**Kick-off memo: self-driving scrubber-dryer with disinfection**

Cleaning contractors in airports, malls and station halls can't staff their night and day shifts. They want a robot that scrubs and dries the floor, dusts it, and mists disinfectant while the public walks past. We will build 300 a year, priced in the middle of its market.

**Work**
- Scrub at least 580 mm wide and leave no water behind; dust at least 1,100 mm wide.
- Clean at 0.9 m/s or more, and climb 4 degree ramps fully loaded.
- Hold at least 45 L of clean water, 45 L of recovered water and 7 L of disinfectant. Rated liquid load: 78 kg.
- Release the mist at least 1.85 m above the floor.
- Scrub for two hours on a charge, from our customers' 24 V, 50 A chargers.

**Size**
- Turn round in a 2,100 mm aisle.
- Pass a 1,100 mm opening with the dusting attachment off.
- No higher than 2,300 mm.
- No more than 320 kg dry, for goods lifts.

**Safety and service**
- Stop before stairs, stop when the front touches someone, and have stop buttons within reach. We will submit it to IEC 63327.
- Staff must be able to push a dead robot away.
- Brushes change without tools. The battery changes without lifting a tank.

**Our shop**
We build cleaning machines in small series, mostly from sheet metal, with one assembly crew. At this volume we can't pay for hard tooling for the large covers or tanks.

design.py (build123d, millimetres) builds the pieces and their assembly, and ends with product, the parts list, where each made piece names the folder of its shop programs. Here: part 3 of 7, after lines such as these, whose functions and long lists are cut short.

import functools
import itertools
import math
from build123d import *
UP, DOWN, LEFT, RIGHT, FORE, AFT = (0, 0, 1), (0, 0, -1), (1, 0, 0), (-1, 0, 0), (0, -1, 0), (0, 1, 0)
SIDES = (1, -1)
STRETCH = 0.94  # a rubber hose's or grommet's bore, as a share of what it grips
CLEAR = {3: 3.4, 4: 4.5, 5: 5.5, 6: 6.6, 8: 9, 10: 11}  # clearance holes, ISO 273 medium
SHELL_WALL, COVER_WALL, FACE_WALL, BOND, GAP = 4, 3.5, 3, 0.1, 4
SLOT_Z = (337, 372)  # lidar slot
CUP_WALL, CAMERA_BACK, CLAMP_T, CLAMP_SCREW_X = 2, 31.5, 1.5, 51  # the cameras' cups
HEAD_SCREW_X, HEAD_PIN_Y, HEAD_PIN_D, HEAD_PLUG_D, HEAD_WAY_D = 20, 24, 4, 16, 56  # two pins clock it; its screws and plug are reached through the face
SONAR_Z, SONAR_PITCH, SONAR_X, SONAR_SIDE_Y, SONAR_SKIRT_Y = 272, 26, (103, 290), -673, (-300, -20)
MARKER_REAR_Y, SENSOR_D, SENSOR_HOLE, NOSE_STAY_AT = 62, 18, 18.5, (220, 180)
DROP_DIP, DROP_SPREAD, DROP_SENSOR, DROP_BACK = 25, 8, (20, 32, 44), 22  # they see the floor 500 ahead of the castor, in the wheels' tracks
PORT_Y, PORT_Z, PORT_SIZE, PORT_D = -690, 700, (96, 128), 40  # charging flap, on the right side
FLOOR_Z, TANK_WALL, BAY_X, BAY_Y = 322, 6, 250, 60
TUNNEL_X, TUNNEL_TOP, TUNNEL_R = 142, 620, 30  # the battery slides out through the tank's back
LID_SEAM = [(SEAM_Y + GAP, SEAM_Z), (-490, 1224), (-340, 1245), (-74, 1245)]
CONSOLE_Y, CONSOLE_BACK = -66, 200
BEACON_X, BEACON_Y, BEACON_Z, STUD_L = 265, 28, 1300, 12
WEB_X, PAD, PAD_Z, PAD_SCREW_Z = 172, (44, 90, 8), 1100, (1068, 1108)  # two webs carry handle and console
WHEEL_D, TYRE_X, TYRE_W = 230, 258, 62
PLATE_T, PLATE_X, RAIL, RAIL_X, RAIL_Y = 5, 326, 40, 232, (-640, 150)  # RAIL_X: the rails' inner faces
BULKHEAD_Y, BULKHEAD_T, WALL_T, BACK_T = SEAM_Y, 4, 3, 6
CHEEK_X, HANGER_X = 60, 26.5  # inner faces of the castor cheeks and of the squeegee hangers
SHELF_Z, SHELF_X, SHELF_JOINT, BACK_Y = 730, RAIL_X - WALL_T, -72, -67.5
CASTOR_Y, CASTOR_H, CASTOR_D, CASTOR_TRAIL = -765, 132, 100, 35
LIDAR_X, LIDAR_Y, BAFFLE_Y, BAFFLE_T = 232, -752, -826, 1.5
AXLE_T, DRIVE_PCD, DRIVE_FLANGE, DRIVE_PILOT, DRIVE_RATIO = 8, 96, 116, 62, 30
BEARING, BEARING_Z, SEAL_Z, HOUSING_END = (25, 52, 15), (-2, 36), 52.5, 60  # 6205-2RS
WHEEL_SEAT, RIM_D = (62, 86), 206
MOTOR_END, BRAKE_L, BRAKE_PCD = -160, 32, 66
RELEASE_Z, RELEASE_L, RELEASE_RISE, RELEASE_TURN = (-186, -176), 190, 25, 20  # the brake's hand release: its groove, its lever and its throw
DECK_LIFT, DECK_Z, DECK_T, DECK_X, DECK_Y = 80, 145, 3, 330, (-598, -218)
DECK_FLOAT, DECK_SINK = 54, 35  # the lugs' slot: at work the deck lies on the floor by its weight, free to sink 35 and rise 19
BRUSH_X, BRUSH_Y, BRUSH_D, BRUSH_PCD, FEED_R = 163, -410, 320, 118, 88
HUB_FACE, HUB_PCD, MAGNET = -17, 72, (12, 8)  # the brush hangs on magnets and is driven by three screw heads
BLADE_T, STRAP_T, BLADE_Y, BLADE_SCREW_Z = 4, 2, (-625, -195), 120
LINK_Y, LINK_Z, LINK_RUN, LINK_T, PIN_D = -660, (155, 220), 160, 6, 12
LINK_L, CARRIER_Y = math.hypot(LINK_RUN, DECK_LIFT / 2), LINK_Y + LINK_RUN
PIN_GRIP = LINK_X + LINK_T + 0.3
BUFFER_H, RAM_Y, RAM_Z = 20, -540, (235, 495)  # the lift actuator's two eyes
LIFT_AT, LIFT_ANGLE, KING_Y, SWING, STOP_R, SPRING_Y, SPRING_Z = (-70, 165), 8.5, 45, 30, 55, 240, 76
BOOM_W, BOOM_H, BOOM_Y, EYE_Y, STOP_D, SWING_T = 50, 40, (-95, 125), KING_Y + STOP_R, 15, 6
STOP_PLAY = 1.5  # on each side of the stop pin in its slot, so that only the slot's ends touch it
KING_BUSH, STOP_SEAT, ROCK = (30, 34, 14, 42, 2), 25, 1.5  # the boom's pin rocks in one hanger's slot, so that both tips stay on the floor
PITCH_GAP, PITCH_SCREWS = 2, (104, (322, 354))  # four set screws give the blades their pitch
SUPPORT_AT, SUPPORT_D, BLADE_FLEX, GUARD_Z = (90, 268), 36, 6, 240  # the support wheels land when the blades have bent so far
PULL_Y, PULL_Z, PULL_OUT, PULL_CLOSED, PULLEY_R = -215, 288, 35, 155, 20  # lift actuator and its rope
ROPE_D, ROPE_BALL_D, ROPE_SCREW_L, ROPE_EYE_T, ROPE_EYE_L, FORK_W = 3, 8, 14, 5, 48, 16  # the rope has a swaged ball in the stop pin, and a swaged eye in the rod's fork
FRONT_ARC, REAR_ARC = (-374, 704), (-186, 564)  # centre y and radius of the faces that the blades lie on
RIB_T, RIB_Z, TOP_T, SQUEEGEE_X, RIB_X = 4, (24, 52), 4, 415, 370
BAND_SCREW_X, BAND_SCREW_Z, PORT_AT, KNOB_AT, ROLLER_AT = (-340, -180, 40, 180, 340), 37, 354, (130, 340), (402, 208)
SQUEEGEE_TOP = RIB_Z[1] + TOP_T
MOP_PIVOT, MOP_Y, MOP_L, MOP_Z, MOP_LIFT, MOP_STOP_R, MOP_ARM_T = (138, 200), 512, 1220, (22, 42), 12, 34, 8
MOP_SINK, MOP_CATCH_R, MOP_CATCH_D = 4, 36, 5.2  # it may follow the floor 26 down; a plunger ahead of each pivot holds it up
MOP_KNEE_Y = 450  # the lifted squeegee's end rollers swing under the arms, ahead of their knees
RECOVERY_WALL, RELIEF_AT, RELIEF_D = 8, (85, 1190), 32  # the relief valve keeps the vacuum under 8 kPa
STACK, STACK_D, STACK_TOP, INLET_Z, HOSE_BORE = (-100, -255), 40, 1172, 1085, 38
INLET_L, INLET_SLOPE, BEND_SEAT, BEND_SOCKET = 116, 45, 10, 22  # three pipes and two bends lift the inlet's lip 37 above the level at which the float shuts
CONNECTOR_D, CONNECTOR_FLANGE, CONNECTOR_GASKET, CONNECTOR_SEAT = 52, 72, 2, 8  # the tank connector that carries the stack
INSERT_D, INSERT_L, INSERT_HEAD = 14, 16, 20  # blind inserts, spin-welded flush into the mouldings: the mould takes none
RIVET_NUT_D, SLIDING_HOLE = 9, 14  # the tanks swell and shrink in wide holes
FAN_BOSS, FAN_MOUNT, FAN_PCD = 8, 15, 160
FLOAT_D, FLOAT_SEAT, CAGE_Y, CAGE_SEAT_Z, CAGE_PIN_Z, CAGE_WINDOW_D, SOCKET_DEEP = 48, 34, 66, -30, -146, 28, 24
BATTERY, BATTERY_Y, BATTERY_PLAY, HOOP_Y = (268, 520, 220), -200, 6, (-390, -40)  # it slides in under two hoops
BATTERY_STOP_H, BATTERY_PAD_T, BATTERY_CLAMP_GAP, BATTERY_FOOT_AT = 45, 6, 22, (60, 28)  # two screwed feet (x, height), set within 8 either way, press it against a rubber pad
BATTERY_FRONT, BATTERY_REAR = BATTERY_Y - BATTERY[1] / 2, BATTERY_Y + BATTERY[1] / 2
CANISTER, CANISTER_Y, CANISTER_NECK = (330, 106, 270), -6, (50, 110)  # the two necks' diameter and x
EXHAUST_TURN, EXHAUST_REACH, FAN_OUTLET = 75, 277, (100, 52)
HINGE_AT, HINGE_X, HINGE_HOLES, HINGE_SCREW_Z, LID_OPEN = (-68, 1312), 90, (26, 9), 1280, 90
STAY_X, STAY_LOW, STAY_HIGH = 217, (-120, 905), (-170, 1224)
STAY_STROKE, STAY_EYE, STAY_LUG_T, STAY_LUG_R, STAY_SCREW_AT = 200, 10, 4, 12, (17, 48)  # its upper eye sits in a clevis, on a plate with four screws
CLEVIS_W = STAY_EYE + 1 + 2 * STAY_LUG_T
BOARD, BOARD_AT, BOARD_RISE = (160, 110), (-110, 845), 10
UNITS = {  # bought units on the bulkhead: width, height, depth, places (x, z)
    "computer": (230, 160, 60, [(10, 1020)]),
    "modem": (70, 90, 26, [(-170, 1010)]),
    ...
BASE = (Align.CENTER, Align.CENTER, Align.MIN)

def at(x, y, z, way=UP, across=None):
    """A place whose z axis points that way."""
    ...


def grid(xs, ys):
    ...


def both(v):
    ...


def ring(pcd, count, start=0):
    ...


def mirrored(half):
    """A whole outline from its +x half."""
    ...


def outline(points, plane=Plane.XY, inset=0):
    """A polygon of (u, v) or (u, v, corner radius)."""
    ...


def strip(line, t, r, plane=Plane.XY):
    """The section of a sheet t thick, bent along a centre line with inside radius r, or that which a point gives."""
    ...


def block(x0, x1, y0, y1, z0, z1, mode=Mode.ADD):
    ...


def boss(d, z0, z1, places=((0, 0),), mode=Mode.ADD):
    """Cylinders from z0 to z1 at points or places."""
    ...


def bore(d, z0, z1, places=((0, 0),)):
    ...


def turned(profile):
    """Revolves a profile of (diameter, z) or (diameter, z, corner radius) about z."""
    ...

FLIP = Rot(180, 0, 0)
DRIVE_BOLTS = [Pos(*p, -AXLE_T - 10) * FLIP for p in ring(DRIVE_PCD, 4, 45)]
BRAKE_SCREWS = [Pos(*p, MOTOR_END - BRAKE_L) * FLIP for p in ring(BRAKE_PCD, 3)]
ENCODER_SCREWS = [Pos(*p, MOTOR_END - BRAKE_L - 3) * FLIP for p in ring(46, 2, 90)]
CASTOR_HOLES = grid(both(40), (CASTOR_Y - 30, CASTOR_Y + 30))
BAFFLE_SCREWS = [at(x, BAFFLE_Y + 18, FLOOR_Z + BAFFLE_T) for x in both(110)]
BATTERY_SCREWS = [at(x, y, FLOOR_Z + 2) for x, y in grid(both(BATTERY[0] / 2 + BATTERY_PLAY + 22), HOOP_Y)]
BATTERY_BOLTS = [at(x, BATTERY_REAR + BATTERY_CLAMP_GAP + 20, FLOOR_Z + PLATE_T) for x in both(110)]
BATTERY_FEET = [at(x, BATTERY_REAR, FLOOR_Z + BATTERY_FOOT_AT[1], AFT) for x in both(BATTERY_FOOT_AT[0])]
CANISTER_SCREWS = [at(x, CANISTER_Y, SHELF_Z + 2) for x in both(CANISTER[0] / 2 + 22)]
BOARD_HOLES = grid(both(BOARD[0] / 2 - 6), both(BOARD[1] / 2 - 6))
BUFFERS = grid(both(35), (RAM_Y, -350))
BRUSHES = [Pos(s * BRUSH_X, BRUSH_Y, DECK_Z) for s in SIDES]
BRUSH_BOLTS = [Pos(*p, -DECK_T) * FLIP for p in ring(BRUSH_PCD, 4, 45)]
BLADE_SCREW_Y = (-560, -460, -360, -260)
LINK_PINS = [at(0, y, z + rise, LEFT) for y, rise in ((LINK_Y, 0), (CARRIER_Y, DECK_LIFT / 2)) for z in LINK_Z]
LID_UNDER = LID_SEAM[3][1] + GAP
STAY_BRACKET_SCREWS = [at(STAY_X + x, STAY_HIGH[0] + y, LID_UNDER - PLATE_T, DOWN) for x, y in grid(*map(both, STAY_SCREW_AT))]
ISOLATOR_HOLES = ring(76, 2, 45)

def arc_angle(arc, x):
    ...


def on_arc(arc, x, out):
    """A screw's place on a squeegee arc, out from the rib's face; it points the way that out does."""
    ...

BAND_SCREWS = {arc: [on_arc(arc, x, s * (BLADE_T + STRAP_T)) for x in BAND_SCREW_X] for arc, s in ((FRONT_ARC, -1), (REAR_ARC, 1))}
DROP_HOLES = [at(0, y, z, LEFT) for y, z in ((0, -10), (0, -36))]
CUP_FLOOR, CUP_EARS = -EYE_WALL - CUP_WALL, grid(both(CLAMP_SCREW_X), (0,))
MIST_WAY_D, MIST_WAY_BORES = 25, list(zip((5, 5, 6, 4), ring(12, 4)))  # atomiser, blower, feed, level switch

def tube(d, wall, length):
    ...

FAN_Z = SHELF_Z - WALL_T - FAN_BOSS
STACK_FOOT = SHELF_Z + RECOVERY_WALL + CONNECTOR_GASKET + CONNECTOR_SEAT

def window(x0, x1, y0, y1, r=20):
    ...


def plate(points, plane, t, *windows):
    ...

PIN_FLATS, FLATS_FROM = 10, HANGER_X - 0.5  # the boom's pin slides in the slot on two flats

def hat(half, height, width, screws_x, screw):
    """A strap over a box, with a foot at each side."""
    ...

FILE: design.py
def make_battery_strap():
    return hat(BATTERY[0] / 2 + BATTERY_PLAY, BATTERY[2] + BATTERY_PLAY, 40, BATTERY_SCREWS[0].position.X, 5)


def make_canister_strap():
    with BuildPart() as strap:
        add(hat(CANISTER[0] / 2 + 0.2, CANISTER[2], 70, CANISTER_SCREWS[0].position.X, 6))
        bore(CANISTER_NECK[0] + 0.4, CANISTER[2], CANISTER[2] + STRAP_T, grid(both(CANISTER_NECK[1]), (0,)))
    return strap.part


def make_battery_stop():
    with BuildPart() as stop:
        plate(mirrored([(100, 0), (100, BATTERY_STOP_H, 8)]), Plane.XZ, PLATE_T)
    return stop.part


def make_battery_pad():
    with BuildPart() as cushion:
        plate(window(-90, 90, 8, BATTERY_STOP_H - 3, 4), Plane.XZ, BATTERY_PAD_T)
    return cushion.part


def make_battery_clamp():
    """It is bolted down behind the battery, and carries the two feet."""
    y, z = BATTERY_REAR + BATTERY_CLAMP_GAP + PLATE_T / 2, FLOOR_Z + PLATE_T / 2
    with BuildPart() as clamp:
        extrude(strip([(y, FLOOR_Z + BATTERY_STOP_H), (y, z), (y + 42, z)], PLATE_T, PLATE_T, Plane.YZ), TUNNEL_X - 12, both=True)
        bore(CLEAR[8], -PLATE_T, 0, BATTERY_BOLTS)
        bore(8, BATTERY_CLAMP_GAP, BATTERY_CLAMP_GAP + PLATE_T, BATTERY_FEET)
    return clamp.part


def make_baffle():
    with BuildPart() as baffle:
        extrude(strip([(BAFFLE_Y, SLOT_Z[1] + 12), (BAFFLE_Y, FLOOR_Z + BAFFLE_T / 2), (BAFFLE_Y + 30, FLOOR_Z + BAFFLE_T / 2)], BAFFLE_T, BAFFLE_T, Plane.YZ), 185,
            both=True)
        bore(CLEAR[5], -2, 0, BAFFLE_SCREWS)
    return baffle.part


def make_stay_bracket():
    x, y = (v + 11 for v in STAY_SCREW_AT)
    with BuildPart() as bracket:
        plate(window(STAY_X - x, STAY_X + x, STAY_HIGH[0] - y, STAY_HIGH[0] + y, 6), Plane.XY.offset(LID_UNDER), -PLATE_T)
        bore(CLEAR[6], -PLATE_T, 0, STAY_BRACKET_SCREWS)
    return bracket.part


def make_stay_lug():
    """Two, welded under the bracket, are the gas spring's clevis."""
    (y, z), r, top = STAY_HIGH, STAY_LUG_R, LID_UNDER - PLATE_T
    with BuildPart() as lug:
        plate([(y - r, top), (y - r, z - r, r - 1), (y + r, z - r, r - 1), (y + r, top)], Plane.YZ, STAY_LUG_T)
        bore(8.2, 0, STAY_LUG_T, [at(0, y, z, LEFT)])
    return lug.part


def make_console_stay():
    """A web from the back plate to a pad in the console; cables cross through its window."""
    front, rear, half = BACK_Y + BACK_T, CONSOLE_BACK - COVER_WALL - PAD[2], PAD[1] / 2 - 3
    with BuildPart() as stay:
        plate([(front, 1112), (40, 1108, 60), (rear, PAD_Z - half), (rear, PAD_Z + half), (70, 1232, 60), (front, 1246)], Plane.YZ, PLATE_T, window(-35, 60, 1135, 1205))
    return stay.part


# ---------------------------------------------------------------- wheel drives


def keyseat(d, width, deep, z0, z1):
    """A round-ended seat to DIN 6885, on the +x side of a shaft."""
    with BuildSketch(Plane((d / 2 - deep, 0, (z0 + z1) / 2), UP, LEFT)) as seat:
        SlotOverall(z1 - z0, width)
    extrude(seat.sketch, deep + 1, mode=Mode.SUBTRACT)


MOTOR_KEY, WHEEL_KEY, BRUSH_KEY = (20, 6, 3.5, -36, -11), (25, 8, 4, 63, 83), (20, 6, 3.5, -30, -12)  # shaft, width, depth, from, to
WHEEL_KEYWAY, BRUSH_KEYWAY, BRUSH_SEAT = 15.8, 12.8, (-34, -8)
CAP_BORE, CAP_RING_Z = 64, WHEEL_SEAT[1] + 4


def make_bearing_housing():
    od, wide = BEARING[1] - 0.02, BEARING[2]  # N7 seats
    with BuildPart() as housing:
        turned([(od + 1, -4), (DRIVE_PILOT - 1, -4), (DRIVE_PILOT, -3.5), (DRIVE_PILOT, 0), (DRIVE_FLANGE - 1, 0), (DRIVE_FLANGE, 0.5), (DRIVE_FLANGE, 11.5),
            (DRIVE_FLANGE - 1, 12), (68, 12, 2), (68, HOUSING_END - 1), (66, HOUSING_END),
                (od + 1, HOUSING_END), (od, HOUSING_END - 0.5), (od, BEARING_Z[1]), (46, BEARING_Z[1]), (46, BEARING_Z[0] + wide), (od, BEARING_Z[0] + wide), (od, -3.5)])
        bore(8, 0, 12, ring(DRIVE_PCD, 4, 45))
    return housing.part


def make_wheel_shaft():
    d, collar, end = BEARING[0] + 0.01, BEARING_Z[1] + BEARING[2], WHEEL_SEAT[1] - 1  # k6 seats
    with BuildPart() as shaft:
        turned([(0, -40), (18, -40), (19.98, -39), (19.98, -6), (d - 1, -6), (d, -5.5), (d, -3.3), (23.9, -3.3), (23.9, -2), (d, -2), (d, collar), (32, collar),
            (32, WHEEL_SEAT[0] - 1), (31, WHEEL_SEAT[0]),
                (d - 0.03, WHEEL_SEAT[0]), (d - 0.03, end - 0.5), (d - 1, end), (8, end), (8, end - 20), (0, end - 20)])
        keyseat(*MOTOR_KEY)
        keyseat(*WHEEL_KEY)
    return shaft.part


def make_bearing_spacer():
    return tube(31, 2.9, BEARING_Z[1] - BEARING_Z[0] - BEARING[2])


def make_wheel():
    z0, (hub0, hub1) = TYRE_X - RAIL_X, WHEEL_SEAT
    with BuildPart() as wheel:
        turned([(26, hub0), (RIM_D - 16, hub0, 4), (RIM_D - 16, z0), (RIM_D - 2, z0), (RIM_D, z0 + 1), (RIM_D, z0 + TYRE_W), (RIM_D - 12, z0 + TYRE_W + 4),
            (96, hub1 + 9), (CAP_BORE + 2, hub1 + 9), (CAP_BORE, hub1 + 8), (CAP_BORE, hub1), (25, hub1), (25, hub0 + 0.5)])
        block(0, WHEEL_KEYWAY, -4, 4, hub0, hub1, Mode.SUBTRACT)
    return wheel.part


def make_tyre():
    z0 = TYRE_X - RAIL_X
    with BuildPart() as tyre:
        turned([(RIM_D, z0), (WHEEL_D, z0, 7), (WHEEL_D, z0 + TYRE_W, 7), (RIM_D, z0 + TYRE_W)])
    return tyre.part


def make_hub_cap():
    """An O-ring 60 x 2, squeezed by a fifth, holds it in the wheel."""
    z, skirt, floor = WHEEL_SEAT[1], CAP_BORE - 0.2, CAP_BORE - 3.2
    groove = [(skirt, CAP_RING_Z - 1.35), (floor, CAP_RING_Z - 1.35), (floor, CAP_RING_Z + 1.35), (skirt, CAP_RING_Z + 1.35)]
    with BuildPart() as cap:
        turned([(56, z + 0.5), (skirt - 1, z + 0.5), (skirt, z + 1), *groove, (skirt, z + 9), (80, z + 9), (80, z + 11), (60, z + 15), (0, z + 15), (0, z + 11),
            (56, z + 11)])
    return cap.part

# ---------------------------------------------------------------- brush deck


def make_deck():
    top, (front, rear), t = DECK_Z - DECK_T / 2, DECK_Y, DECK_T
    with BuildPart() as deck:
        extrude(strip(mirrored([(DECK_X - t / 2, DECK_Z - 42), (DECK_X - t / 2, top)]), t, 4, Plane.XZ.offset(-rear + 9)), rear - front - 18)
        extrude(strip([(front + t / 2, DECK_Z - 42), (front + t / 2, top), (rear - t / 2, top), (rear - t / 2, DECK_Z - 42)], t, 4, Plane.YZ), DECK_X - 9, both=True)
        bore(50.4, -t, 0, BRUSHES)
        bore(CLEAR[8], -t, 0, [brush * bolt for brush in BRUSHES for bolt in BRUSH_BOLTS])
        bore(CLEAR[6], 0, DECK_Z, BUFFERS)
        bore(10.3, -t, 0, [brush * Pos(0, FEED_R) for brush in BRUSHES])
        bore(CLEAR[5], -t, 0, [at(s * DECK_X, y, BLADE_SCREW_Z, (s, 0, 0)) for s in SIDES for y in BLADE_SCREW_Y])
    return deck.part


def side_strip(z0, z1, t):
    with BuildPart() as strap:
        plate(window(*BLADE_Y, z0, z1, 4), Plane.XY, t)
        bore(CLEAR[5], 0, t, [(y, BLADE_SCREW_Z) for y in BLADE_SCREW_Y])
    return strap.part


def make_side_blade():
    return side_strip(DECK_LIFT, DECK_Z - 8, BLADE_T)


def make_blade_strap():
    return side_strip(108, DECK_Z, STRAP_T)


CARRIER_Z = DECK_Z + BUFFER_H


def make_carrier():
    x, z, top = CHEEK_X + PLATE_T / 2, CARRIER_Z + PLATE_T / 2, LINK_Z[1] + DECK_LIFT / 2 + 20
    front, rear = CARRIER_Y - 22, BUFFERS[1][1] + 20
    with BuildPart() as carrier:
        extrude(strip(mirrored([(x, top + 5), (x, z)]), PLATE_T, PLATE_T, Plane.XZ.offset(-rear)), rear - front)
        side = [(front, CARRIER_Z), (front, top, 14), (CARRIER_Y + 24, top, 14), (-400, 206, 30), (rear, 206, 8), (rear, CARRIER_Z)]
        extrude(outline(side, Plane.YZ), 100, both=True, mode=Mode.INTERSECT)
        plate(window(-50, 50, RAM_Y - 24, front + 20, 8), Plane.XY.offset(CARRIER_Z), PLATE_T)
        bore(PIN_D, -100, 100, LINK_PINS[2:])
        bore(CLEAR[6], CARRIER_Z, CARRIER_Z + PLATE_T, BUFFERS)
    return carrier.part


def make_lower_lug():
    foot, top = CARRIER_Z + PLATE_T, RAM_Z[0]
    with BuildPart() as lug:
        plate([(RAM_Y - 20, foot), (RAM_Y + 20, foot), (RAM_Y + 14, top + 14, 11), (RAM_Y - 14, top + 14, 11)], Plane.YZ, PLATE_T)
        with BuildSketch(Plane((0, RAM_Y, top - DECK_FLOAT / 2), UP, LEFT)):
            SlotOverall(DECK_FLOAT + 8.1, 8.4)
        extrude(amount=PLATE_T, mode=Mode.SUBTRACT)
    return lug.part


def make_link():
    with BuildPart() as link:
        with BuildSketch():
            with Locations((LINK_L / 2, 0)):
                SlotCenterToCenter(LINK_L, 32)
        extrude(amount=LINK_T)
        bore(PIN_D + 2, 0, LINK_T, [(0, 0), (LINK_L, 0)])
    return link.part


def grooved_pin(grip):
    """A 12 mm pin with a groove for a DIN 6799 clip at each end."""
    d = PIN_D - 0.04
    half = [(d, grip), (9, grip), (9, grip + 1.3), (d, grip + 1.3), (d, grip + 3.5), (d - 1.6, grip + 4.3), (0, grip + 4.3)]
    with BuildPart() as pin:
        turned([*[(u, -z) for u, z in reversed(half)], *half])
    return pin.part


def make_link_pin():
    return grooved_pin(PIN_GRIP)


def boom_pin_blank():
    return grooved_pin(HANGER_X + PLATE_T + 0.3)


def make_boom_pin():
    blank = boom_pin_blank()
    with BuildPart() as pin:
        add(blank)
        for s in SIDES:
            block(s * PIN_FLATS / 2, s * PIN_D, -PIN_D, PIN_D, FLATS_FROM, FLATS_FROM + 20, Mode.SUBTRACT)
    return pin.part


DRIVE_LUGS, MAGNET_SPOTS = ring(HUB_PCD, 3, 60), ring(HUB_PCD, 3)


def make_brush_hub():
    top = BRUSH_SEAT[1]
    with BuildPart() as hub:
        turned([(21, top), (89, top), (90, top - 0.5), (90, HUB_FACE), (50, HUB_FACE), (50, -41), (46, -44), (32, -44), (32, BRUSH_SEAT[0]), (20, BRUSH_SEAT[0]),
            (20, top - 0.5)])
        block(0, BRUSH_KEYWAY, -3, 3, *BRUSH_SEAT, Mode.SUBTRACT)
        bore(6, HUB_FACE, top, DRIVE_LUGS)
        bore(MAGNET[0] + 0.2, HUB_FACE, top, MAGNET_SPOTS)
    return hub.part


# ---------------------------------------------------------------- squeegee and mop

BOOM_Z = (LIFT_AT[1] - BOOM_H / 2, LIFT_AT[1] + BOOM_H / 2)
SWING_Z, EYE_Z = SQUEEGEE_TOP + PITCH_GAP, BOOM_Z[1] + 2
SWING_TOP, KING_PLAY = SWING_Z + SWING_T, KING_BUSH[4] + 0.15


def make_boom():
    with BuildPart() as boom:
        block(-BOOM_W / 2, BOOM_W / 2, *BOOM_Y, *BOOM_Z)
        bore(PIN_D + 2, -BOOM_W, BOOM_W, [at(0, *LIFT_AT, LEFT)])
        bore(KING_BUSH[1], *BOOM_Z, [(0, KING_Y)])
        bore(STOP_SEAT, *BOOM_Z, [(0, EYE_Y)])
    return boom.part


def make_kingpin():
    d, shoulder, top = KING_BUSH[0] - 0.04, BOOM_Z[0] - KING_PLAY, BOOM_Z[1] + KING_PLAY
    with BuildPart() as pin:
        turned([(0, SWING_Z), (19.8, SWING_Z), (19.8, SWING_TOP), (38, SWING_TOP), (38, shoulder), (d, shoulder), (d, top - 0.5),
            (d - 1, top), (8, top), (8, top - 17), (6.8, top - 17), (6.8, top - 22), (0, top - 24)])
    return pin.part


def make_stop_pin():
    """The rope's hollow screw draws its shoulder against the boom, and keeps the rope's ball in its bore; its foot takes the centring spring's loop and runs in the swing plate's slot."""
    d, foot, step, top = STOP_SEAT - 0.04, SWING_Z - 1, SPRING_Z + 3, BOOM_Z[1] - 0.5
    with BuildPart() as pin:
        turned([(0, foot), (STOP_D - 2, foot), (STOP_D, foot + 1), (STOP_D, step, 1), (30, step), (30, BOOM_Z[0]), (d, BOOM_Z[0]), (d, top - 0.5), (d - 1, top),
            (10, top), (10, top - 12), (9, top - 12), (9, top - 22.3), (0, top - 25)])
    return pin.part


SUPPORTS, PITCH_SPOTS = grid(both(SUPPORT_AT[0]), SUPPORT_AT[1:]), grid(both(PITCH_SCREWS[0]), PITCH_SCREWS[1])


def make_swing_plate():
    x, y = KNOB_AT
    turn = SWING - math.degrees((STOP_PLAY - 0.1) / STOP_R)
    with BuildPart() as swing:
        edge = mirrored([(34, KING_Y - 28, 22), (80, 84, 30), (80, 190, 60), (x + 26, y - 60, 30), (x + 26, y + 24, 6), (x + 4.5, y + 24), (x + 4.5, y - 4.5, 4),
            (x - 4.5, y - 4.5, 4), (x - 4.5, y + 24), (x - 40, y + 24, 10), (36, y - 30, 14)])
        plate(edge, Plane.XY.offset(SWING_Z), SWING_T)  # open slots: the squeegee breaks away if it snags
        bore(20, 0, 100, [(0, KING_Y)])
        bore(6, 0, 100, PITCH_SPOTS)
        bore(8.3, 0, 100, [(0, SPRING_Y)])
        bore(CLEAR[8], 0, 100, SUPPORTS)
        with BuildSketch(Plane((0, KING_Y, SWING_Z))):
            with BuildLine(mode=Mode.PRIVATE):
                path = CenterArc((0, 0), STOP_R, 90 - turn, 2 * turn)
            SlotArc(path, STOP_D + 2 * STOP_PLAY)
        extrude(amount=SWING_T, both=True, mode=Mode.SUBTRACT)
    return swing.part


def curved(arc, r0, r1, z0, z1, x):
    """A strip on a squeegee arc, r0 to r1 out from it, as far as x to each side."""
    turn = arc_angle(arc, x)
    section = Plane((0, arc[0], 0), AFT, LEFT).rotated((0, 0, -turn))
    revolve(outline([(arc[1] + r0, z0), (arc[1] + r1, z0), (arc[1] + r1, z1), (arc[1] + r0, z1)], section), Axis((0, arc[0], 0), UP), 2 * turn)


def arc_strip(arc, r0, r1, z0, z1, x, hole, notches=()):
    with BuildPart() as rolled:
        curved(arc, r0, r1, z0, z1, x)
        bore(hole, -12, 1, BAND_SCREWS[arc])
        for spot in notches:
            with Locations(on_arc(arc, spot, -2) * Pos(0, -BAND_SCREW_Z)):
                Box(6, 16, 10, mode=Mode.SUBTRACT)
    return rolled.part


def make_front_rib():
    return arc_strip(FRONT_ARC, 0, RIB_T, *RIB_Z, RIB_X, 4)


def make_rear_rib():
    return arc_strip(REAR_ARC, -RIB_T, 0, *RIB_Z, RIB_X, 4)


def make_front_blade():
    return arc_strip(FRONT_ARC, -BLADE_T, 0, 0, RIB_Z[1] - 4, RIB_X + 15, CLEAR[4], range(-300, 301, 100))


def make_rear_blade():
    return arc_strip(REAR_ARC, 0, BLADE_T, 0, RIB_Z[1] - 4, SQUEEGEE_X, CLEAR[4])


def make_front_band():
    return arc_strip(FRONT_ARC, -BLADE_T - STRAP_T, -BLADE_T, RIB_Z[0] + 2, RIB_Z[1] - 4, RIB_X, CLEAR[4])


def make_rear_band():
    return arc_strip(REAR_ARC, BLADE_T, BLADE_T + STRAP_T, RIB_Z[0] + 2, RIB_Z[1] - 4, RIB_X, CLEAR[4])


def make_squeegee_top():
    with BuildPart() as top:
        with BuildSketch(Plane.XY.offset(RIB_Z[1])):
            with Locations((0, REAR_ARC[0])):
                Circle(REAR_ARC[1] + 12)
            with Locations((0, FRONT_ARC[0])):
                Circle(FRONT_ARC[1] - 10, mode=Mode.SUBTRACT)
            Rectangle(2 * ROLLER_AT[0], 1000, mode=Mode.INTERSECT)
            with Locations(*grid(both(ROLLER_AT[0]), ROLLER_AT[1:])):
                Circle(24)
        extrude(amount=TOP_T)
        bore(HOSE_BORE + 0.2, 0, 100, [(0, PORT_AT)])
        bore(CLEAR[8], 0, 100, grid(both(KNOB_AT[0]), KNOB_AT[1:]) + grid(both(ROLLER_AT[0]), ROLLER_AT[1:]))
    return top.part


def make_suction_port():
    return tube(HOSE_BORE, 1.5, 55)


def make_roller():
    with BuildPart() as roller:
        turned([(10.2, 0), (80, 0, 5), (80, 18, 5), (10.2, 18)])
    return roller.part


def make_pulley():
    half = [(6.3, HANGER_X - 0.5), (20, HANGER_X - 0.5), (20, 6), (2 * PULLEY_R + 6, 6), (2 * PULLEY_R + 6, 2), (2 * PULLEY_R - 3.4, 2)]
    with BuildPart() as pulley:
        turned([*half, *[(d, -z) for d, z in reversed(half)]])
    return pulley.part


def make_mop_arm():
    y, z = MOP_PIVOT
    with BuildPart() as arm:
        edge = [(y - MOP_CATCH_R - 14, z + 19, 14), (y - MOP_CATCH_R - 14, z - 14, 14), (y, z - 22, 60), (y + 60, z - 22, 30), (MOP_KNEE_Y, z - 10, 40), (MOP_Y - 20, MOP_Z[1]), (MOP_Y + 20, MOP_Z[1]),
            (MOP_KNEE_Y + 25, z + 22, 70), (y + 60, z + 16, 30)]
        plate(edge, Plane.YZ, MOP_ARM_T)
        bore(10.3, 0, MOP_ARM_T, [at(0, y, z, LEFT)])
        bore(10, 0, MOP_ARM_T, [at(0, y - MOP_CATCH_R, z, LEFT)])
        with BuildSketch(Plane((0, y, z), AFT, LEFT)):
            with BuildLine(mode=Mode.PRIVATE):
                path = CenterArc((0, 0), MOP_STOP_R, -MOP_LIFT, MOP_LIFT + MOP_SINK)
            SlotArc(path, 10.2)
        extrude(amount=MOP_ARM_T, both=True, mode=Mode.SUBTRACT)
    return arm.part


MOP_BAR = (60, MOP_Z[1] - MOP_Z[0], MOP_L - 220)


def make_mop_frame():
    with BuildPart() as bar:
        Box(MOP_BAR[2], *MOP_BAR[:2])
        Box(MOP_BAR[2], MOP_BAR[0] - 4, MOP_BAR[1] - 4, mode=Mode.SUBTRACT)
    return bar.part


def make_io_board():
    with BuildPart() as board:
        Box(*BOARD, 1.6, align=BASE)
        bore(3.2, 0, 2, BOARD_HOLES)
    return board.part


# ---------------------------------------------------------------- standard parts

HEADS = {3: (5.5, 3, 2.5), 4: (7, 4, 3), 5: (8.5, 5, 4), 6: (10, 6, 5), 8: (13, 8, 6)}  # ISO 4762: head, its height, key
SPACER_FLANGE, WASHER_T = 2, 1.6


def hexagon(flats, z0, z1, mode=Mode.ADD):
    with BuildSketch(Plane.XY.offset(z0)) as section:
        RegularPolygon(flats / 2, 6, major_radius=False)
    extrude(section.sketch, z1 - z0, mode=mode)


@functools.cache
def cap_screw(d, length):
    head, high, key = HEADS[d]
    with BuildPart() as screw:
        turned([(0, -length), (0.8 * d, -length), (d, 0.1 * d - length), (d, 0), (head, 0), (head, high), (0, high)])
        hexagon(key, high / 2, high, Mode.SUBTRACT)
    return screw.part


@functools.cache
def button_screw(d, length):
    head, high, key = {4: (7.6, 2.2, 2.5), 5: (9.5, 2.75, 3), 6: (10.5, 3.3, 4), 8: (14, 4.4, 5)}[d]
    with BuildPart() as screw:
        turned([(0, -length), (0.8 * d, -length), (d, 0.1 * d - length), (d, 0), (head, 0), (head, 0.15 * high), (0.85 * head, 0.6 * high), (0.55 * head, high),
            (0, high)])
        hexagon(key, 0.3 * high, high, Mode.SUBTRACT)
    return screw.part


@functools.cache
def countersunk_screw(d, length):
    with BuildPart() as screw:
        turned([(0, -length), (0.8 * d, -length), (d, 0.1 * d - length), (d, -0.62 * d), (2.24 * d, 0), (0, 0)])
        hexagon(d - 2, -0.4 * d, 0, Mode.SUBTRACT)
    return screw.part


def make_tapping_screw():
    with BuildPart() as screw:
        turned([(0, -9.5), (0.6, -9.5), (2.9, -7.2), (2.9, 0), (5.5, 0), (5.5, 2.4, 1), (0, 2.4)])
    return screw.part


def shoulder_screw(shoulder, d=10):
    """ISO 7379: a 10 mm shoulder and 13 mm of M8, or an 8 mm shoulder and 11 mm of M6."""
    screwed, tip, head, high = d - 2, -shoulder - d - 3, *{8: (13, 5.5), 10: (16, 7)}[d]
    with BuildPart() as screw:
        turned([(0, tip), (screwed - 1, tip), (screwed, tip + 0.5), (screwed, -shoulder), (d, -shoulder), (d, 0), (head, 0), (head, high), (0, high)])
        hexagon(d / 2, 3, high, Mode.SUBTRACT)
    return screw.part


def set_screw(d, length):
    with BuildPart() as screw:
        turned([(0, -length), (0.8 * d, -length), (d, 0.1 * d - length), (d, 0), (0, 0)])
        hexagon(d / 2, -d, 0, Mode.SUBTRACT)
    return screw.part


def flanged_spacer(length):
    """An M6 screw tightens on it, and leaves what lies under its flange free to slide."""
    with BuildPart() as spacer:
        turned([(6.4, 0), (9, 0), (10, 0.5), (10, length), (18, length), (18, length + SPACER_FLANGE), (6.4, length + SPACER_FLANGE)])
    return spacer.part


def nut(d, flats, high, collar=0):
    with BuildPart() as hexnut:
        hexagon(flats, 0, high)
        if collar:
            boss(0.9 * flats, high, high + collar)
        bore(d, 0, high + collar)
    return hexnut.part


def washer(d, od, t):
    return tube(od, (od - d) / 2, t)


def bearing_ring(d, od):
    with BuildPart() as race:
        turned([(u, z, 1 if u in BEARING[:2] else 0.2) for u, z in ((d, 0), (od, 0), (od, BEARING[2]), (d, BEARING[2]))])
    return race.part


def dowel(d, length):
    with BuildPart() as pin:
        boss(d, 0, length)
        chamfer(pin.edges().filter_by(GeomType.CIRCLE), d / 10)
    return pin.part


def clip(groove, od, t, gap):
    """A retaining ring, open on one side."""
    with BuildPart() as open_ring:
        boss(od, 0, t)
        bore(groove, 0, t)
        block(0, od, -gap / 2, gap / 2, 0, t, Mode.SUBTRACT)
    return open_ring.part


def flanged_bush(d, od, length, flange, t):
    with BuildPart() as bush:
        turned([(d + 0.04, -t), (flange, -t), (flange, 0), (od, 0), (od, length), (d + 0.04, length)])
    return bush.part


def key(d, width, deep, z0, z1):
    high = 6 if width == 6 else 7
    with BuildPart() as feather:
        with BuildSketch(Plane((d / 2 - deep, 0, (z0 + z1) / 2), UP, LEFT)):
            SlotOverall(z1 - z0, width)
        extrude(amount=high)
    return feather.part


def make_rivet_nut():
    with BuildPart() as insert:  # its thin head and the bulb that it sets are left off
        turned([(0, -20), (RIVET_NUT_D, -20), (RIVET_NUT_D, 0), (7.6, 0), (6, -0.8), (6, -17), (0, -17)])
    return insert.part


def make_blind_insert():
    """Shank and countersunk head fuse with the wall; the thread is a stainless bush in its closed body."""
    sunk = (INSERT_HEAD - INSERT_D) / 2
    with BuildPart() as insert:  # drawn as one piece
        turned([(0, -INSERT_L), (INSERT_D - 2, -INSERT_L), (INSERT_D, 1 - INSERT_L), (INSERT_D, -sunk), (INSERT_HEAD, 0), (7.6, 0), (6, -0.8), (6, 4 - INSERT_L), (0, 4 - INSERT_L)])
    return insert.part


def make_tank_connector():
    """z runs up from the tank's underside: a nut draws its flange onto a gasket, and its tail presses the fan's seal."""
    foot, flange, seat = FAN_Z - FAN_MOUNT + 6.5 - SHELF_Z, RECOVERY_WALL + CONNECTOR_GASKET, STACK_FOOT - SHELF_Z
    with BuildPart() as connector:
        turned([(STACK_D - 4, foot), (CONNECTOR_D, foot), (CONNECTOR_D, flange), (CONNECTOR_FLANGE, flange), (CONNECTOR_FLANGE, flange + 6), (CONNECTOR_D, flange + 6),
            (CONNECTOR_D, seat + SOCKET_DEEP), (STACK_D + 0.2, seat + SOCKET_DEEP), (STACK_D + 0.2, seat), (STACK_D - 4, seat)])
    return connector.part


def make_return_bend():
    with BuildPart() as bend:
        with BuildSketch():
            Circle(STACK_D / 2 + 4)
            Circle(STACK_D / 2 - 2, mode=Mode.SUBTRACT)
        revolve(axis=Axis((0, CAGE_Y / 2, 0), RIGHT), revolution_arc=180)
        boss(STACK_D + 8, -SOCKET_DEEP, 0, grid((0,), (0, CAGE_Y)))
        bore(STACK_D + 0.2, -SOCKET_DEEP, 0, grid((0,), (0, CAGE_Y)))
    return bend.part


INLET_TURN = Rot(-INLET_SLOPE, 0, 0)


def make_inlet_bend():
    """The axes of its two sockets meet at the origin."""
    sockets = [turn * Pos(0, 0, BEND_SEAT) for turn in (FLIP, INLET_TURN)]
    with BuildPart() as bend:
        with BuildSketch(Plane.XY.offset(-BEND_SEAT)):
            Circle(HOSE_BORE / 2 + 4)
            Circle(HOSE_BORE / 2 - 2, mode=Mode.SUBTRACT)
        revolve(axis=Axis((0, BEND_SEAT / math.tan(math.radians(INLET_SLOPE / 2)), -BEND_SEAT), RIGHT), revolution_arc=INLET_SLOPE)
        boss(HOSE_BORE + 8, 0, BEND_SOCKET, sockets)
        bore(HOSE_BORE + 0.2, 0, BEND_SOCKET, sockets)
    return bend.part


def buffer(d, high, thread, stud=0):
    """A rubber mount with a tapped hole above, and a stud or a second hole below."""
    with BuildPart() as mount:
        boss(d, 0, high)
        bore(thread, high - thread - 1, high)
        boss(thread, -stud, 0) if stud else bore(thread, 0, thread + 1)
    return mount.part


def make_magnet():
    with BuildPart() as magnet:
        boss(MAGNET[0], 0, MAGNET[1])
    return magnet.part


def make_cap_ring():
    with BuildPart() as o_ring:
        Torus(CAP_BORE / 2 - 0.8, 1)
    return o_ring.part


def make_standoff():
    with BuildPart() as standoff:
        hexagon(5.5, 0, BOARD_RISE)
        boss(3, -5, 0)
        bore(3, BOARD_RISE - 6, BOARD_RISE)
    return standoff.part


def grommet_ring(hole, way, t):
    with BuildPart() as grommet:
        turned([(way, 2), (hole + 6, 2), (hole + 6, 0), (hole, 0), (hole, -t), (hole + 3, -t), (hole - 1, -t - 3), (way, -t - 3)])
    return grommet.part


def make_console_grommet():
    with BuildPart() as grommet:
        add(grommet_ring(MIST_WAY_D, 0, COVER_WALL))
        for d, spot in MIST_WAY_BORES:
            bore(d, -10, 2, [spot])
    return grommet.part


def make_index_plunger():
    with BuildPart() as plunger:  # drawn with its pin held back, as one piece
        turned([(0, -7), (10, -7), (10, 0), (9, 0), (9, 16), (18, 20), (18, 28, 3), (0, 28)])
        hexagon(12, 0, 6)
    return plunger.part


def make_star_knob():
    with BuildPart() as knob:
        turned([(0, -20), (8, -20), (8, 0), (20, 0), (22, 16), (50, 20), (50, 32, 4), (0, 32)])
        bore(16, 15, 33, ring(56, 6))
    return knob.part


ROPE_WAY = ROPE_D + 0.5


def make_rope_screw():
    """The rope runs through it, and leaves by a rounded mouth."""
    with BuildPart() as screw:
        hexagon(14, 0, 6)
        bore(12, 0, 6)
        turned([(ROPE_WAY, -ROPE_SCREW_L), (9, -ROPE_SCREW_L), (10, 0.5 - ROPE_SCREW_L), (10, 0), (12, 0), (12, 6), (ROPE_WAY, 6, 4)])
    return screw.part


def make_rope_ball():
    with BuildPart() as ball:
        Sphere(ROPE_BALL_D / 2)
        bore(ROPE_D, -ROPE_BALL_D, ROPE_BALL_D)
    return ball.part


def make_rope_eye():
    with BuildPart() as eye:
        boss(14, -ROPE_EYE_T / 2, ROPE_EYE_T / 2, [at(0, 0, 0, AFT)])
        block(-3, 3, -ROPE_EYE_T / 2, ROPE_EYE_T / 2, 0, 15)
        boss(6.3, 14, ROPE_EYE_L)
        bore(6.2, -ROPE_EYE_T, ROPE_EYE_T, [at(0, 0, 0, AFT)])
    return eye.part


def make_clevis_pin():
    """Its groove takes a DIN 6799 clip."""
    d, groove = 7.96, -CLEVIS_W - 0.2
    with BuildPart() as pin:
        turned([(0, groove - 3), (d - 1, groove - 3), (d, groove - 2.5), (d, groove - 0.8), (6, groove - 0.8), (6, groove), (d, groove), (d, 0), (12, 0), (12, 2), (0, 2)])
    return pin.part


def make_battery_foot():
    with BuildPart() as foot:
        turned([(0, 0), (30, 0), (30, 6), (14, 10), (8, 10), (8, 49.5), (7, 50), (0, 50)])
        hexagon(4, 45, 50, Mode.SUBTRACT)
    return foot.part


SPRING_L = SPRING_Y - EYE_Y


def make_centring_spring():
    with BuildPart() as spring:
        boss(22, 15, SPRING_L - 18)
        bore(16, 0, SPRING_L)
        for z, coil in ((8 - STOP_D / 2, 17), (SPRING_L - 3, SPRING_L - 20)):  # loops
            with Locations((0, 0, z)):
                Torus(9.5, 1.5, rotation=(0, 90, 0))
            boss(2.8, z, coil, [(0, 9.5)])
    return spring.part


SUPPORT_Z = BLADE_FLEX + SUPPORT_D / 2


def make_support_fork():
    with BuildPart() as fork:
        block(-11, 11, -9, 9, SUPPORT_Z - 8, SUPPORT_Z + 23)
        block(-7.8, 7.8, -9, 9, 0, SUPPORT_Z + 20, Mode.SUBTRACT)
        boss(6, -10, 10, [at(0, 0, SUPPORT_Z, LEFT)])
        boss(8, SUPPORT_Z + 23, SUPPORT_Z + 53)
    return fork.part


def make_support_wheel():
    with BuildPart() as wheel:
        turned([(6.1, -7.5), (SUPPORT_D, -7.5, 3), (SUPPORT_D, 7.5, 3), (6.1, 7.5)])
    return wheel.part


# ---------------------------------------------------------------- bought drives


def make_drive_motor():
    """Planetary gear case and the motor's finned stator."""
    with BuildPart() as motor:
        turned([(0, MOTOR_END), (80, MOTOR_END), (80, -76), (76, -76), (76, -18), (DRIVE_FLANGE, -18), (DRIVE_FLANGE, -AXLE_T), (DRIVE_PILOT, -AXLE_T),
            (DRIVE_PILOT, -4.5), (40, -4.5), (40, -52), (0, -52)])
        for z in range(-142, -85, 9):
            add(Pos(0, 0, z) * washer(75, 82, 3), mode=Mode.SUBTRACT)
        bore(44, -150, -85)
        bore(10.1, MOTOR_END, -50)
        bore(CLEAR[8], -10, 0, DRIVE_BOLTS)
        bore(4, -BRAKE_L - 10, 0, BRAKE_SCREWS)
    return motor.part


def make_drive_rotor():
    with BuildPart() as rotor:
        boss(43, -149, -86)
        boss(10, MOTOR_END - BRAKE_L - 4, -52)
    return rotor.part


def make_drive_output():
    with BuildPart() as output:
        boss(39.9, -51.7, -6.2)
        bore(20, -42, -5)
        block(0, 12.8, -3, 3, -42, -5, Mode.SUBTRACT)
    return output.part


def make_brake_body():
    with BuildPart() as brake:
        boss(76, MOTOR_END - BRAKE_L, MOTOR_END)
        bore(56, MOTOR_END - 5.7, MOTOR_END)
        add(Pos(0, 0, RELEASE_Z[0]) * washer(72, 78, RELEASE_Z[1] - RELEASE_Z[0]), mode=Mode.SUBTRACT)
        block(30, 41, -4, 4, *RELEASE_Z)  # the release ring's stop
        bore(20, MOTOR_END - BRAKE_L, MOTOR_END)
        bore(4.3, -BRAKE_L, 0, BRAKE_SCREWS)
        bore(3, -11, 0, ENCODER_SCREWS)
    return brake.part


def make_release_lever():
    """A cam ring that lifts the brake's armature, and stays so in a detent; its lever ends under the robot's back."""
    half = (RELEASE_Z[1] - RELEASE_Z[0]) / 2 - 0.2
    with BuildPart() as lever:
        boss(82, -half, half)
        with Locations(Rot(0, 0, RELEASE_RISE)):
            block(0, RELEASE_L, -7, 7, -3, 3)
            boss(24, -half, half, [(RELEASE_L, 0)])
        bore(72.2, -half, half)
        with PolarLocations(0, 3, 0, RELEASE_TURN, endpoint=True):
            block(-4.02, 4.02, 30, 45, -half, half, Mode.SUBTRACT)
    return lever.part


def make_release_switch():
    """It bridges the cam ring, and senses the lever only where the brake is free to close."""
    with BuildPart() as switch:
        block(26, 64, 8.5, 26, -11, 11)
        bore(76, -11, 11)
        bore(84, -5.5, 5.5)
    return switch.part


def make_brake_disc():
    with BuildPart() as disc:
        turned([(10, MOTOR_END - 0.1), (54, MOTOR_END - 0.1), (54, MOTOR_END - 5.6), (18, MOTOR_END - 5.6), (18, MOTOR_END - 14), (10, MOTOR_END - 14)])
    return disc.part


def make_encoder():
    z = MOTOR_END - BRAKE_L
    with BuildPart() as encoder:
        boss(54, z - 3, z)
        boss(36, z - 14, z)
        bore(14, z - 8, z)
        bore(CLEAR[3], -3, 0, ENCODER_SCREWS)
    return encoder.part


def make_brush_motor():
    with BuildPart() as motor:
        turned([(20.1, -6), (50, -6), (50, 0), (140, 0), (140, 14), (104, 14), (104, 62), (120, 66), (120, 146, 8), (0, 146), (0, 50), (20.1, 50)])
        for z in range(76, 135, 10):
            add(Pos(0, 0, z) * washer(112, 122, 4), mode=Mode.SUBTRACT)
        bore(8, -17, 0, BRUSH_BOLTS)
    return motor.part


def make_brush_shaft():
    with BuildPart() as shaft:
        boss(20, -33.5, 49.8)
        boss(26, BRUSH_SEAT[1], -6.2)  # the shoulder that takes the brush's thrust
        bore(8, -33.5, -16)
        keyseat(*BRUSH_KEY)
    return shaft.part


def make_brush_block():
    with BuildPart() as disc:
        turned([(50.4, HUB_FACE - 2), (90, HUB_FACE - 2), (90, HUB_FACE), (2 * FEED_R - 16, HUB_FACE), (2 * FEED_R - 12, -23), (2 * FEED_R + 12, -23),
            (2 * FEED_R + 16, HUB_FACE), (BRUSH_D - 16, HUB_FACE, 4), (BRUSH_D - 16, -35), (50.4, -35)])
        bore(10.4, -35, HUB_FACE, DRIVE_LUGS)
        bore(12, -35, HUB_FACE, ring(2 * FEED_R, 8))  # water passes to the floor
    return disc.part


def make_brush_plate():
    with BuildPart() as steel:
        boss(90, HUB_FACE - 2, HUB_FACE)
        bore(50.4, HUB_FACE - 2, HUB_FACE)
        bore(10.4, HUB_FACE - 2, HUB_FACE, DRIVE_LUGS)
    return steel.part


def make_bristles():
    with BuildPart() as tufts:
        turned([(200, -35), (BRUSH_D - 20, -35), (BRUSH_D, DECK_LIFT - DECK_Z), (196, DECK_LIFT - DECK_Z)])
        with Locations((0, 0, -55)), PolarLocations(125, 24):
            Box(80, 3, 24, mode=Mode.SUBTRACT)
    return tufts.part


def ram_housing(closed, eye):
    """A linear actuator along z from its rear eye, its motor at -x; closed: eye to eye."""
    with BuildPart() as housing:
        with BuildSketch(Plane.XY.offset(14)):
            with Locations((-19, 0)):
                SlotCenterToCenter(38, 44)
        extrude(amount=30)
        block(-10, 10, -10, 10, 0, 15)
        boss(20, -10, 10, [at(0, 0, 0, AFT)])
        bore(eye, -10, 10, [at(0, 0, 0, AFT)])
        boss(34, 44, 102, [(-38, 0)])
        boss(33, 44, closed - 17)
        boss(36, closed - 31, closed - 17)
        bore(20.1, 43.9, closed)
    return housing.part


def ram_rod(closed, eye):
    with BuildPart() as rod:
        turned([(0, 44 - closed), (20, 44 - closed), (20, 8), (16, 10), (0, 10)])
        bore(eye, -10, 10, [at(0, 0, 0, AFT)])
    return rod.part


def make_pull_rod():
    """Its end is a fork."""
    with BuildPart() as rod:
        add(ram_rod(PULL_CLOSED, 6.4))
        block(-10, 10, -ROPE_EYE_T / 2 - 0.5, ROPE_EYE_T / 2 + 0.5, -9, 10, Mode.SUBTRACT)
        for s in SIDES:
            block(-10, 10, s * FORK_W / 2, s * FORK_W, -9, 10, Mode.SUBTRACT)
    return rod.part


RAM_CLOSED = 255


def make_castor_plate():
    with BuildPart() as top:
        plate(window(-50, 50, CASTOR_Y - 42.5, CASTOR_Y + 42.5, 10), Plane.XY.offset(CASTOR_H), -4)
        boss(68, CASTOR_H - 14, CASTOR_H - 4, [(0, CASTOR_Y)])
        boss(20, CASTOR_H - 24, CASTOR_H - 4, [(0, CASTOR_Y)])
        bore(CLEAR[8], 0, CASTOR_H, CASTOR_HOLES)
    return top.part


CASTOR_AXLE = at(0, CASTOR_Y + CASTOR_TRAIL, CASTOR_D / 2, LEFT)


def make_castor_fork():
    y, z = CASTOR_Y + CASTOR_TRAIL, CASTOR_D / 2
    with BuildPart() as fork:
        boss(68, CASTOR_H - 28, CASTOR_H - 14.1, [(0, CASTOR_Y)])
        plate([(CASTOR_Y - 30, CASTOR_H - 27), (y - 18, z - 18, 14), (y + 18, z - 18, 14), (CASTOR_Y + 32, CASTOR_H - 27)], Plane.YZ.offset(-6), 12)
        bore(20.1, CASTOR_H - 24.1, CASTOR_H, [(0, CASTOR_Y)])
        bore(12.1, -6, 6, [CASTOR_AXLE])
    return fork.part


def make_castor_wheels():
    half = [(12, 6.3), (CASTOR_D, 6.3, 5), (CASTOR_D, 31, 5), (74, 31), (70, 26), (0, 26)]
    with BuildPart() as wheels:
        turned([*[(p[0], -p[1], *p[2:]) for p in reversed(half)], *half])
    return wheels.part


def make_fan_case():
    """z runs down from the shelf; the inlet faces the stack."""
    with BuildPart() as case:
        turned([(STACK_D - 4, FAN_MOUNT), (142, FAN_MOUNT), (142, 80), (88, 84), (88, 160, 8), (0, 160), (0, 150), (46, 150), (46, 74), (132, 74), (132, FAN_MOUNT + 4),
            (STACK_D - 4, FAN_MOUNT + 4)])
        boss(24, FAN_MOUNT, FAN_MOUNT + 4, ring(FAN_PCD, 3))
        bore(CLEAR[4], 0, 30, ring(FAN_PCD, 3))
        boss(HOSE_BORE, 64, FAN_OUTLET[0], [at(0, 0, FAN_OUTLET[1], AFT)])
        bore(32, 60, FAN_OUTLET[0], [at(0, 0, FAN_OUTLET[1], AFT)])
    return case.part


def make_fan_rotor():
    with BuildPart() as rotor:
        boss(45.9, 74, 149.8)
        boss(16, 26, 74)
        for z in (26, 43, 60):  # three stages
            boss(124, z, z + 8)
    return rotor.part


def hinge_leaf(moving):
    y, z = HINGE_AT
    y0 = LID_SEAM[3][0] if moving else BACK_Y - 3
    with BuildPart() as leaf:
        half = HINGE_HOLES[not moving]
        block(-half - 9, half + 9, y0, y0 + 3, HINGE_SCREW_Z - 14, z - 7)
        for x0, x1 in ((-35, -18.2), (18.2, 35)) if moving else ((-18, 18),):
            block(x0, x1, y0, y0 + 3, z - 8, z)
            boss(12 if moving else 10.6, x0, x1, [at(0, y, z, LEFT)])
        (boss if moving else bore)(5 if moving else 5.1, -19, 19, [at(0, y, z, LEFT)])
        if moving:
            block(-16, 16, y0, y0 + 3, HINGE_SCREW_Z - 7, HINGE_SCREW_Z + 7, Mode.SUBTRACT)  # for the heads of the other leaf's screws
            with Locations(*[at(x, y0 + 3, HINGE_SCREW_Z, AFT) for x in both(half)]):
                CounterSinkHole(3.5, 6.72, 3, 90)
        else:
            with Locations(*[at(x, y0, HINGE_SCREW_Z, FORE) for x in both(half)]):
                CounterSinkHole(2.75, 5.4, 3, 90)
    return leaf.part


STAY_WAY = Vector(0, STAY_HIGH[0] - STAY_LOW[0], STAY_HIGH[1] - STAY_LOW[1])
STAY_TRAVEL = math.dist(STAY_LOW, (HINGE_AT[0] + STAY_HIGH[1] - HINGE_AT[1], HINGE_AT[1] - STAY_HIGH[0] + HINGE_AT[0])) - STAY_WAY.length  # 187 of its 200

STAY_GUIDE, STAY_NIPPLE = 48, (0, 18, 18)


def stay_eye(z):
    boss(16, -STAY_EYE / 2, STAY_EYE / 2, [at(0, 0, z, LEFT)])
    bore(8.2, -STAY_EYE / 2, STAY_EYE / 2, [at(0, 0, z, LEFT)])


def make_stay_tube():
    with BuildPart() as cylinder:
        boss(22, STAY_GUIDE - 8, STAY_WAY.length - 16)
        bore(18, STAY_GUIDE, STAY_GUIDE + STAY_STROKE + 10)
        bore(8.1, STAY_GUIDE - 8, STAY_GUIDE)
        boss(7, STAY_WAY.length - 17, STAY_WAY.length - 5)
        stay_eye(STAY_WAY.length)
    return cylinder.part


def make_stay_rod():
    piston = STAY_GUIDE + STAY_TRAVEL
    with BuildPart() as rod:
        boss(7, 5, 13)
        block(-STAY_EYE / 2, STAY_EYE / 2, -6, STAY_NIPPLE[1], 12, 24)  # release head
        boss(8, 23, piston)
        boss(17.9, piston, piston + 10)
        stay_eye(0)
    return rod.part


# ---------------------------------------------------------------- bought electrics and plumbing


def unit(name):
    """A finned case with a flange at each side and a row of plugs along its lower edge."""
    w, h, deep, _ = UNITS[name]
    with BuildPart() as case:
        plate(window(-w / 2 - 14, w / 2 + 14, -h / 2, h / 2, 4), Plane.XY, 3)
        plate(window(-w / 2, w / 2, -h / 2, h / 2, 4), Plane.XY, deep)
        if "driver" in name or name in ("computer", "converter"):
            with Locations((0, 0, deep)), GridLocations(12, 1, w // 12 - 1, 1):
                Box(6, h, 16, mode=Mode.SUBTRACT)
        block(8 - w / 2, w / 2 - 8, -h / 2 - 6, -h / 2, 6, 22)
        bore(CLEAR[4], 0, 3, grid(both(w / 2 + 7), both(h / 2 - 15) if h > 100 else (0,)))
    return case.part


BATTERY_POSTS = grid(both(90), (BATTERY[1] / 2 - 35,))  # at the hatch's end
POST_H, FUSE_H = 12, 30


def make_battery():
    top = BATTERY[2]
    with BuildPart() as pack:
        plate(window(-BATTERY[0] / 2, BATTERY[0] / 2, -BATTERY[1] / 2, BATTERY[1] / 2, 10), Plane.XY, top)
        fillet(pack.edges().group_by(Axis.Z)[-1], 4)
        boss(20, top, top + POST_H, BATTERY_POSTS)
        bore(8, top, top + POST_H, BATTERY_POSTS)
    return pack.part


def make_terminal_fuse():
    """Screwed onto the plus post, which its insulated skirt covers."""
    with BuildPart() as fuse:
        turned([(21, 0.5), (30, 0.5), (30, FUSE_H), (20, FUSE_H), (20, FUSE_H + POST_H), (0, FUSE_H + POST_H), (0, 2), (8, 2), (8, POST_H), (21, POST_H)])
    return fuse.part


def make_terminal_boot():
    with BuildPart() as boot:
        turned([(STRETCH * 20, 0.5), (28, 0.5), (28, POST_H + 6, 4), (9, POST_H + 6), (9, POST_H), (STRETCH * 20, POST_H)])
    return boot.part


ISOLATOR_BACK = -38


def make_isolator():
    with BuildPart() as switch:
        plate(window(-34, 34, -34, 34, 6), Plane.XY, 4)
        turned([(0, ISOLATOR_BACK), (24, ISOLATOR_BACK), (24, -22), (50, -22), (50, 0), (44, 0), (44, 14, 2), (0, 14)])
        block(-6, 6, -20, 20, 14, 24)
        bore(CLEAR[4], 0, 4, ISOLATOR_HOLES)
    return switch.part


def make_lidar():
    with BuildPart() as lidar:
        turned([(0, 0), (70, 0), (70, 17), (62, 19), (58, 50), (62, 50), (62, 57, 3), (0, 57)])
        bore(4, 0, 9, grid(both(18), (0,)))
    return lidar.part


def make_drop_sensor():
    wide, high, long = DROP_SENSOR
    with BuildPart() as sensor:
        plate(window(-wide / 2, wide / 2, -high / 2, high / 2, 2), Plane.XY, -long)
        bore(6, -1, 0, grid((0,), both(3.5)))
        bore(CLEAR[4], -wide, wide, DROP_HOLES)
    return sensor.part


def make_sensor_head():
    with BuildPart() as head:
        turned([(0, -10), (HEAD_PLUG_D, -10), (HEAD_PLUG_D, 0), (68, 0), (56, 52, 10), (0, 52)])
        add([Pos(0, y, -5) * dowel(HEAD_PIN_D, 8) for y in both(HEAD_PIN_Y)])
        bore(4, 0, 9, grid(both(HEAD_SCREW_X), (0,)))
    return head.part


def make_camera():
    with BuildPart() as camera:
        block(-45.3, 45.3, -12.8, 12.8, -CAMERA_BACK, CUP_FLOOR)
        bore(11, CUP_FLOOR - 1, 0, grid((-30, 0, 18, 32), (0,)))
    return camera.part


def make_sonar():
    heads = grid(both(SONAR_PITCH / 2), (0,))
    with BuildPart() as sonar:
        with BuildSketch():
            SlotOverall(56, 30)
        extrude(amount=3)
        chamfer(sonar.edges().group_by(Axis.Z)[-1], 1.5)
        boss(SENSOR_D, -20, 0, heads)
        boss(22, 3, 4, heads)
        bore(15, 1, 4, heads)
    return sonar.part


def make_marker_lamp():
    with BuildPart() as lamp:
        with BuildSketch():
            SlotOverall(50, 28)
        extrude(amount=3)
        fillet(lamp.edges().group_by(Axis.Z)[-1], 2)
        boss(SENSOR_D, -16, 0)
    return lamp.part


def make_charging_socket():
    with BuildPart() as socket:
        plate(window(-PORT_SIZE[0] / 2, PORT_SIZE[0] / 2, -PORT_SIZE[1] / 2, PORT_SIZE[1] / 2, 14), Plane.XY, 4)
        plate(window(6 - PORT_SIZE[0] / 2, PORT_SIZE[0] / 2 - 6, 6 - PORT_SIZE[1] / 2, PORT_SIZE[1] / 2 - 6, 9), Plane.XY, 6)  # flap
        boss(PORT_D, -36, 0)
    return socket.part


def make_beacon():
    with BuildPart() as beacon:
        turned([(0, -STUD_L), (6, -STUD_L), (6, 0), (74, 0), (74, 8), (70, 8), (68, 46, 8), (0, 46)])
    return beacon.part
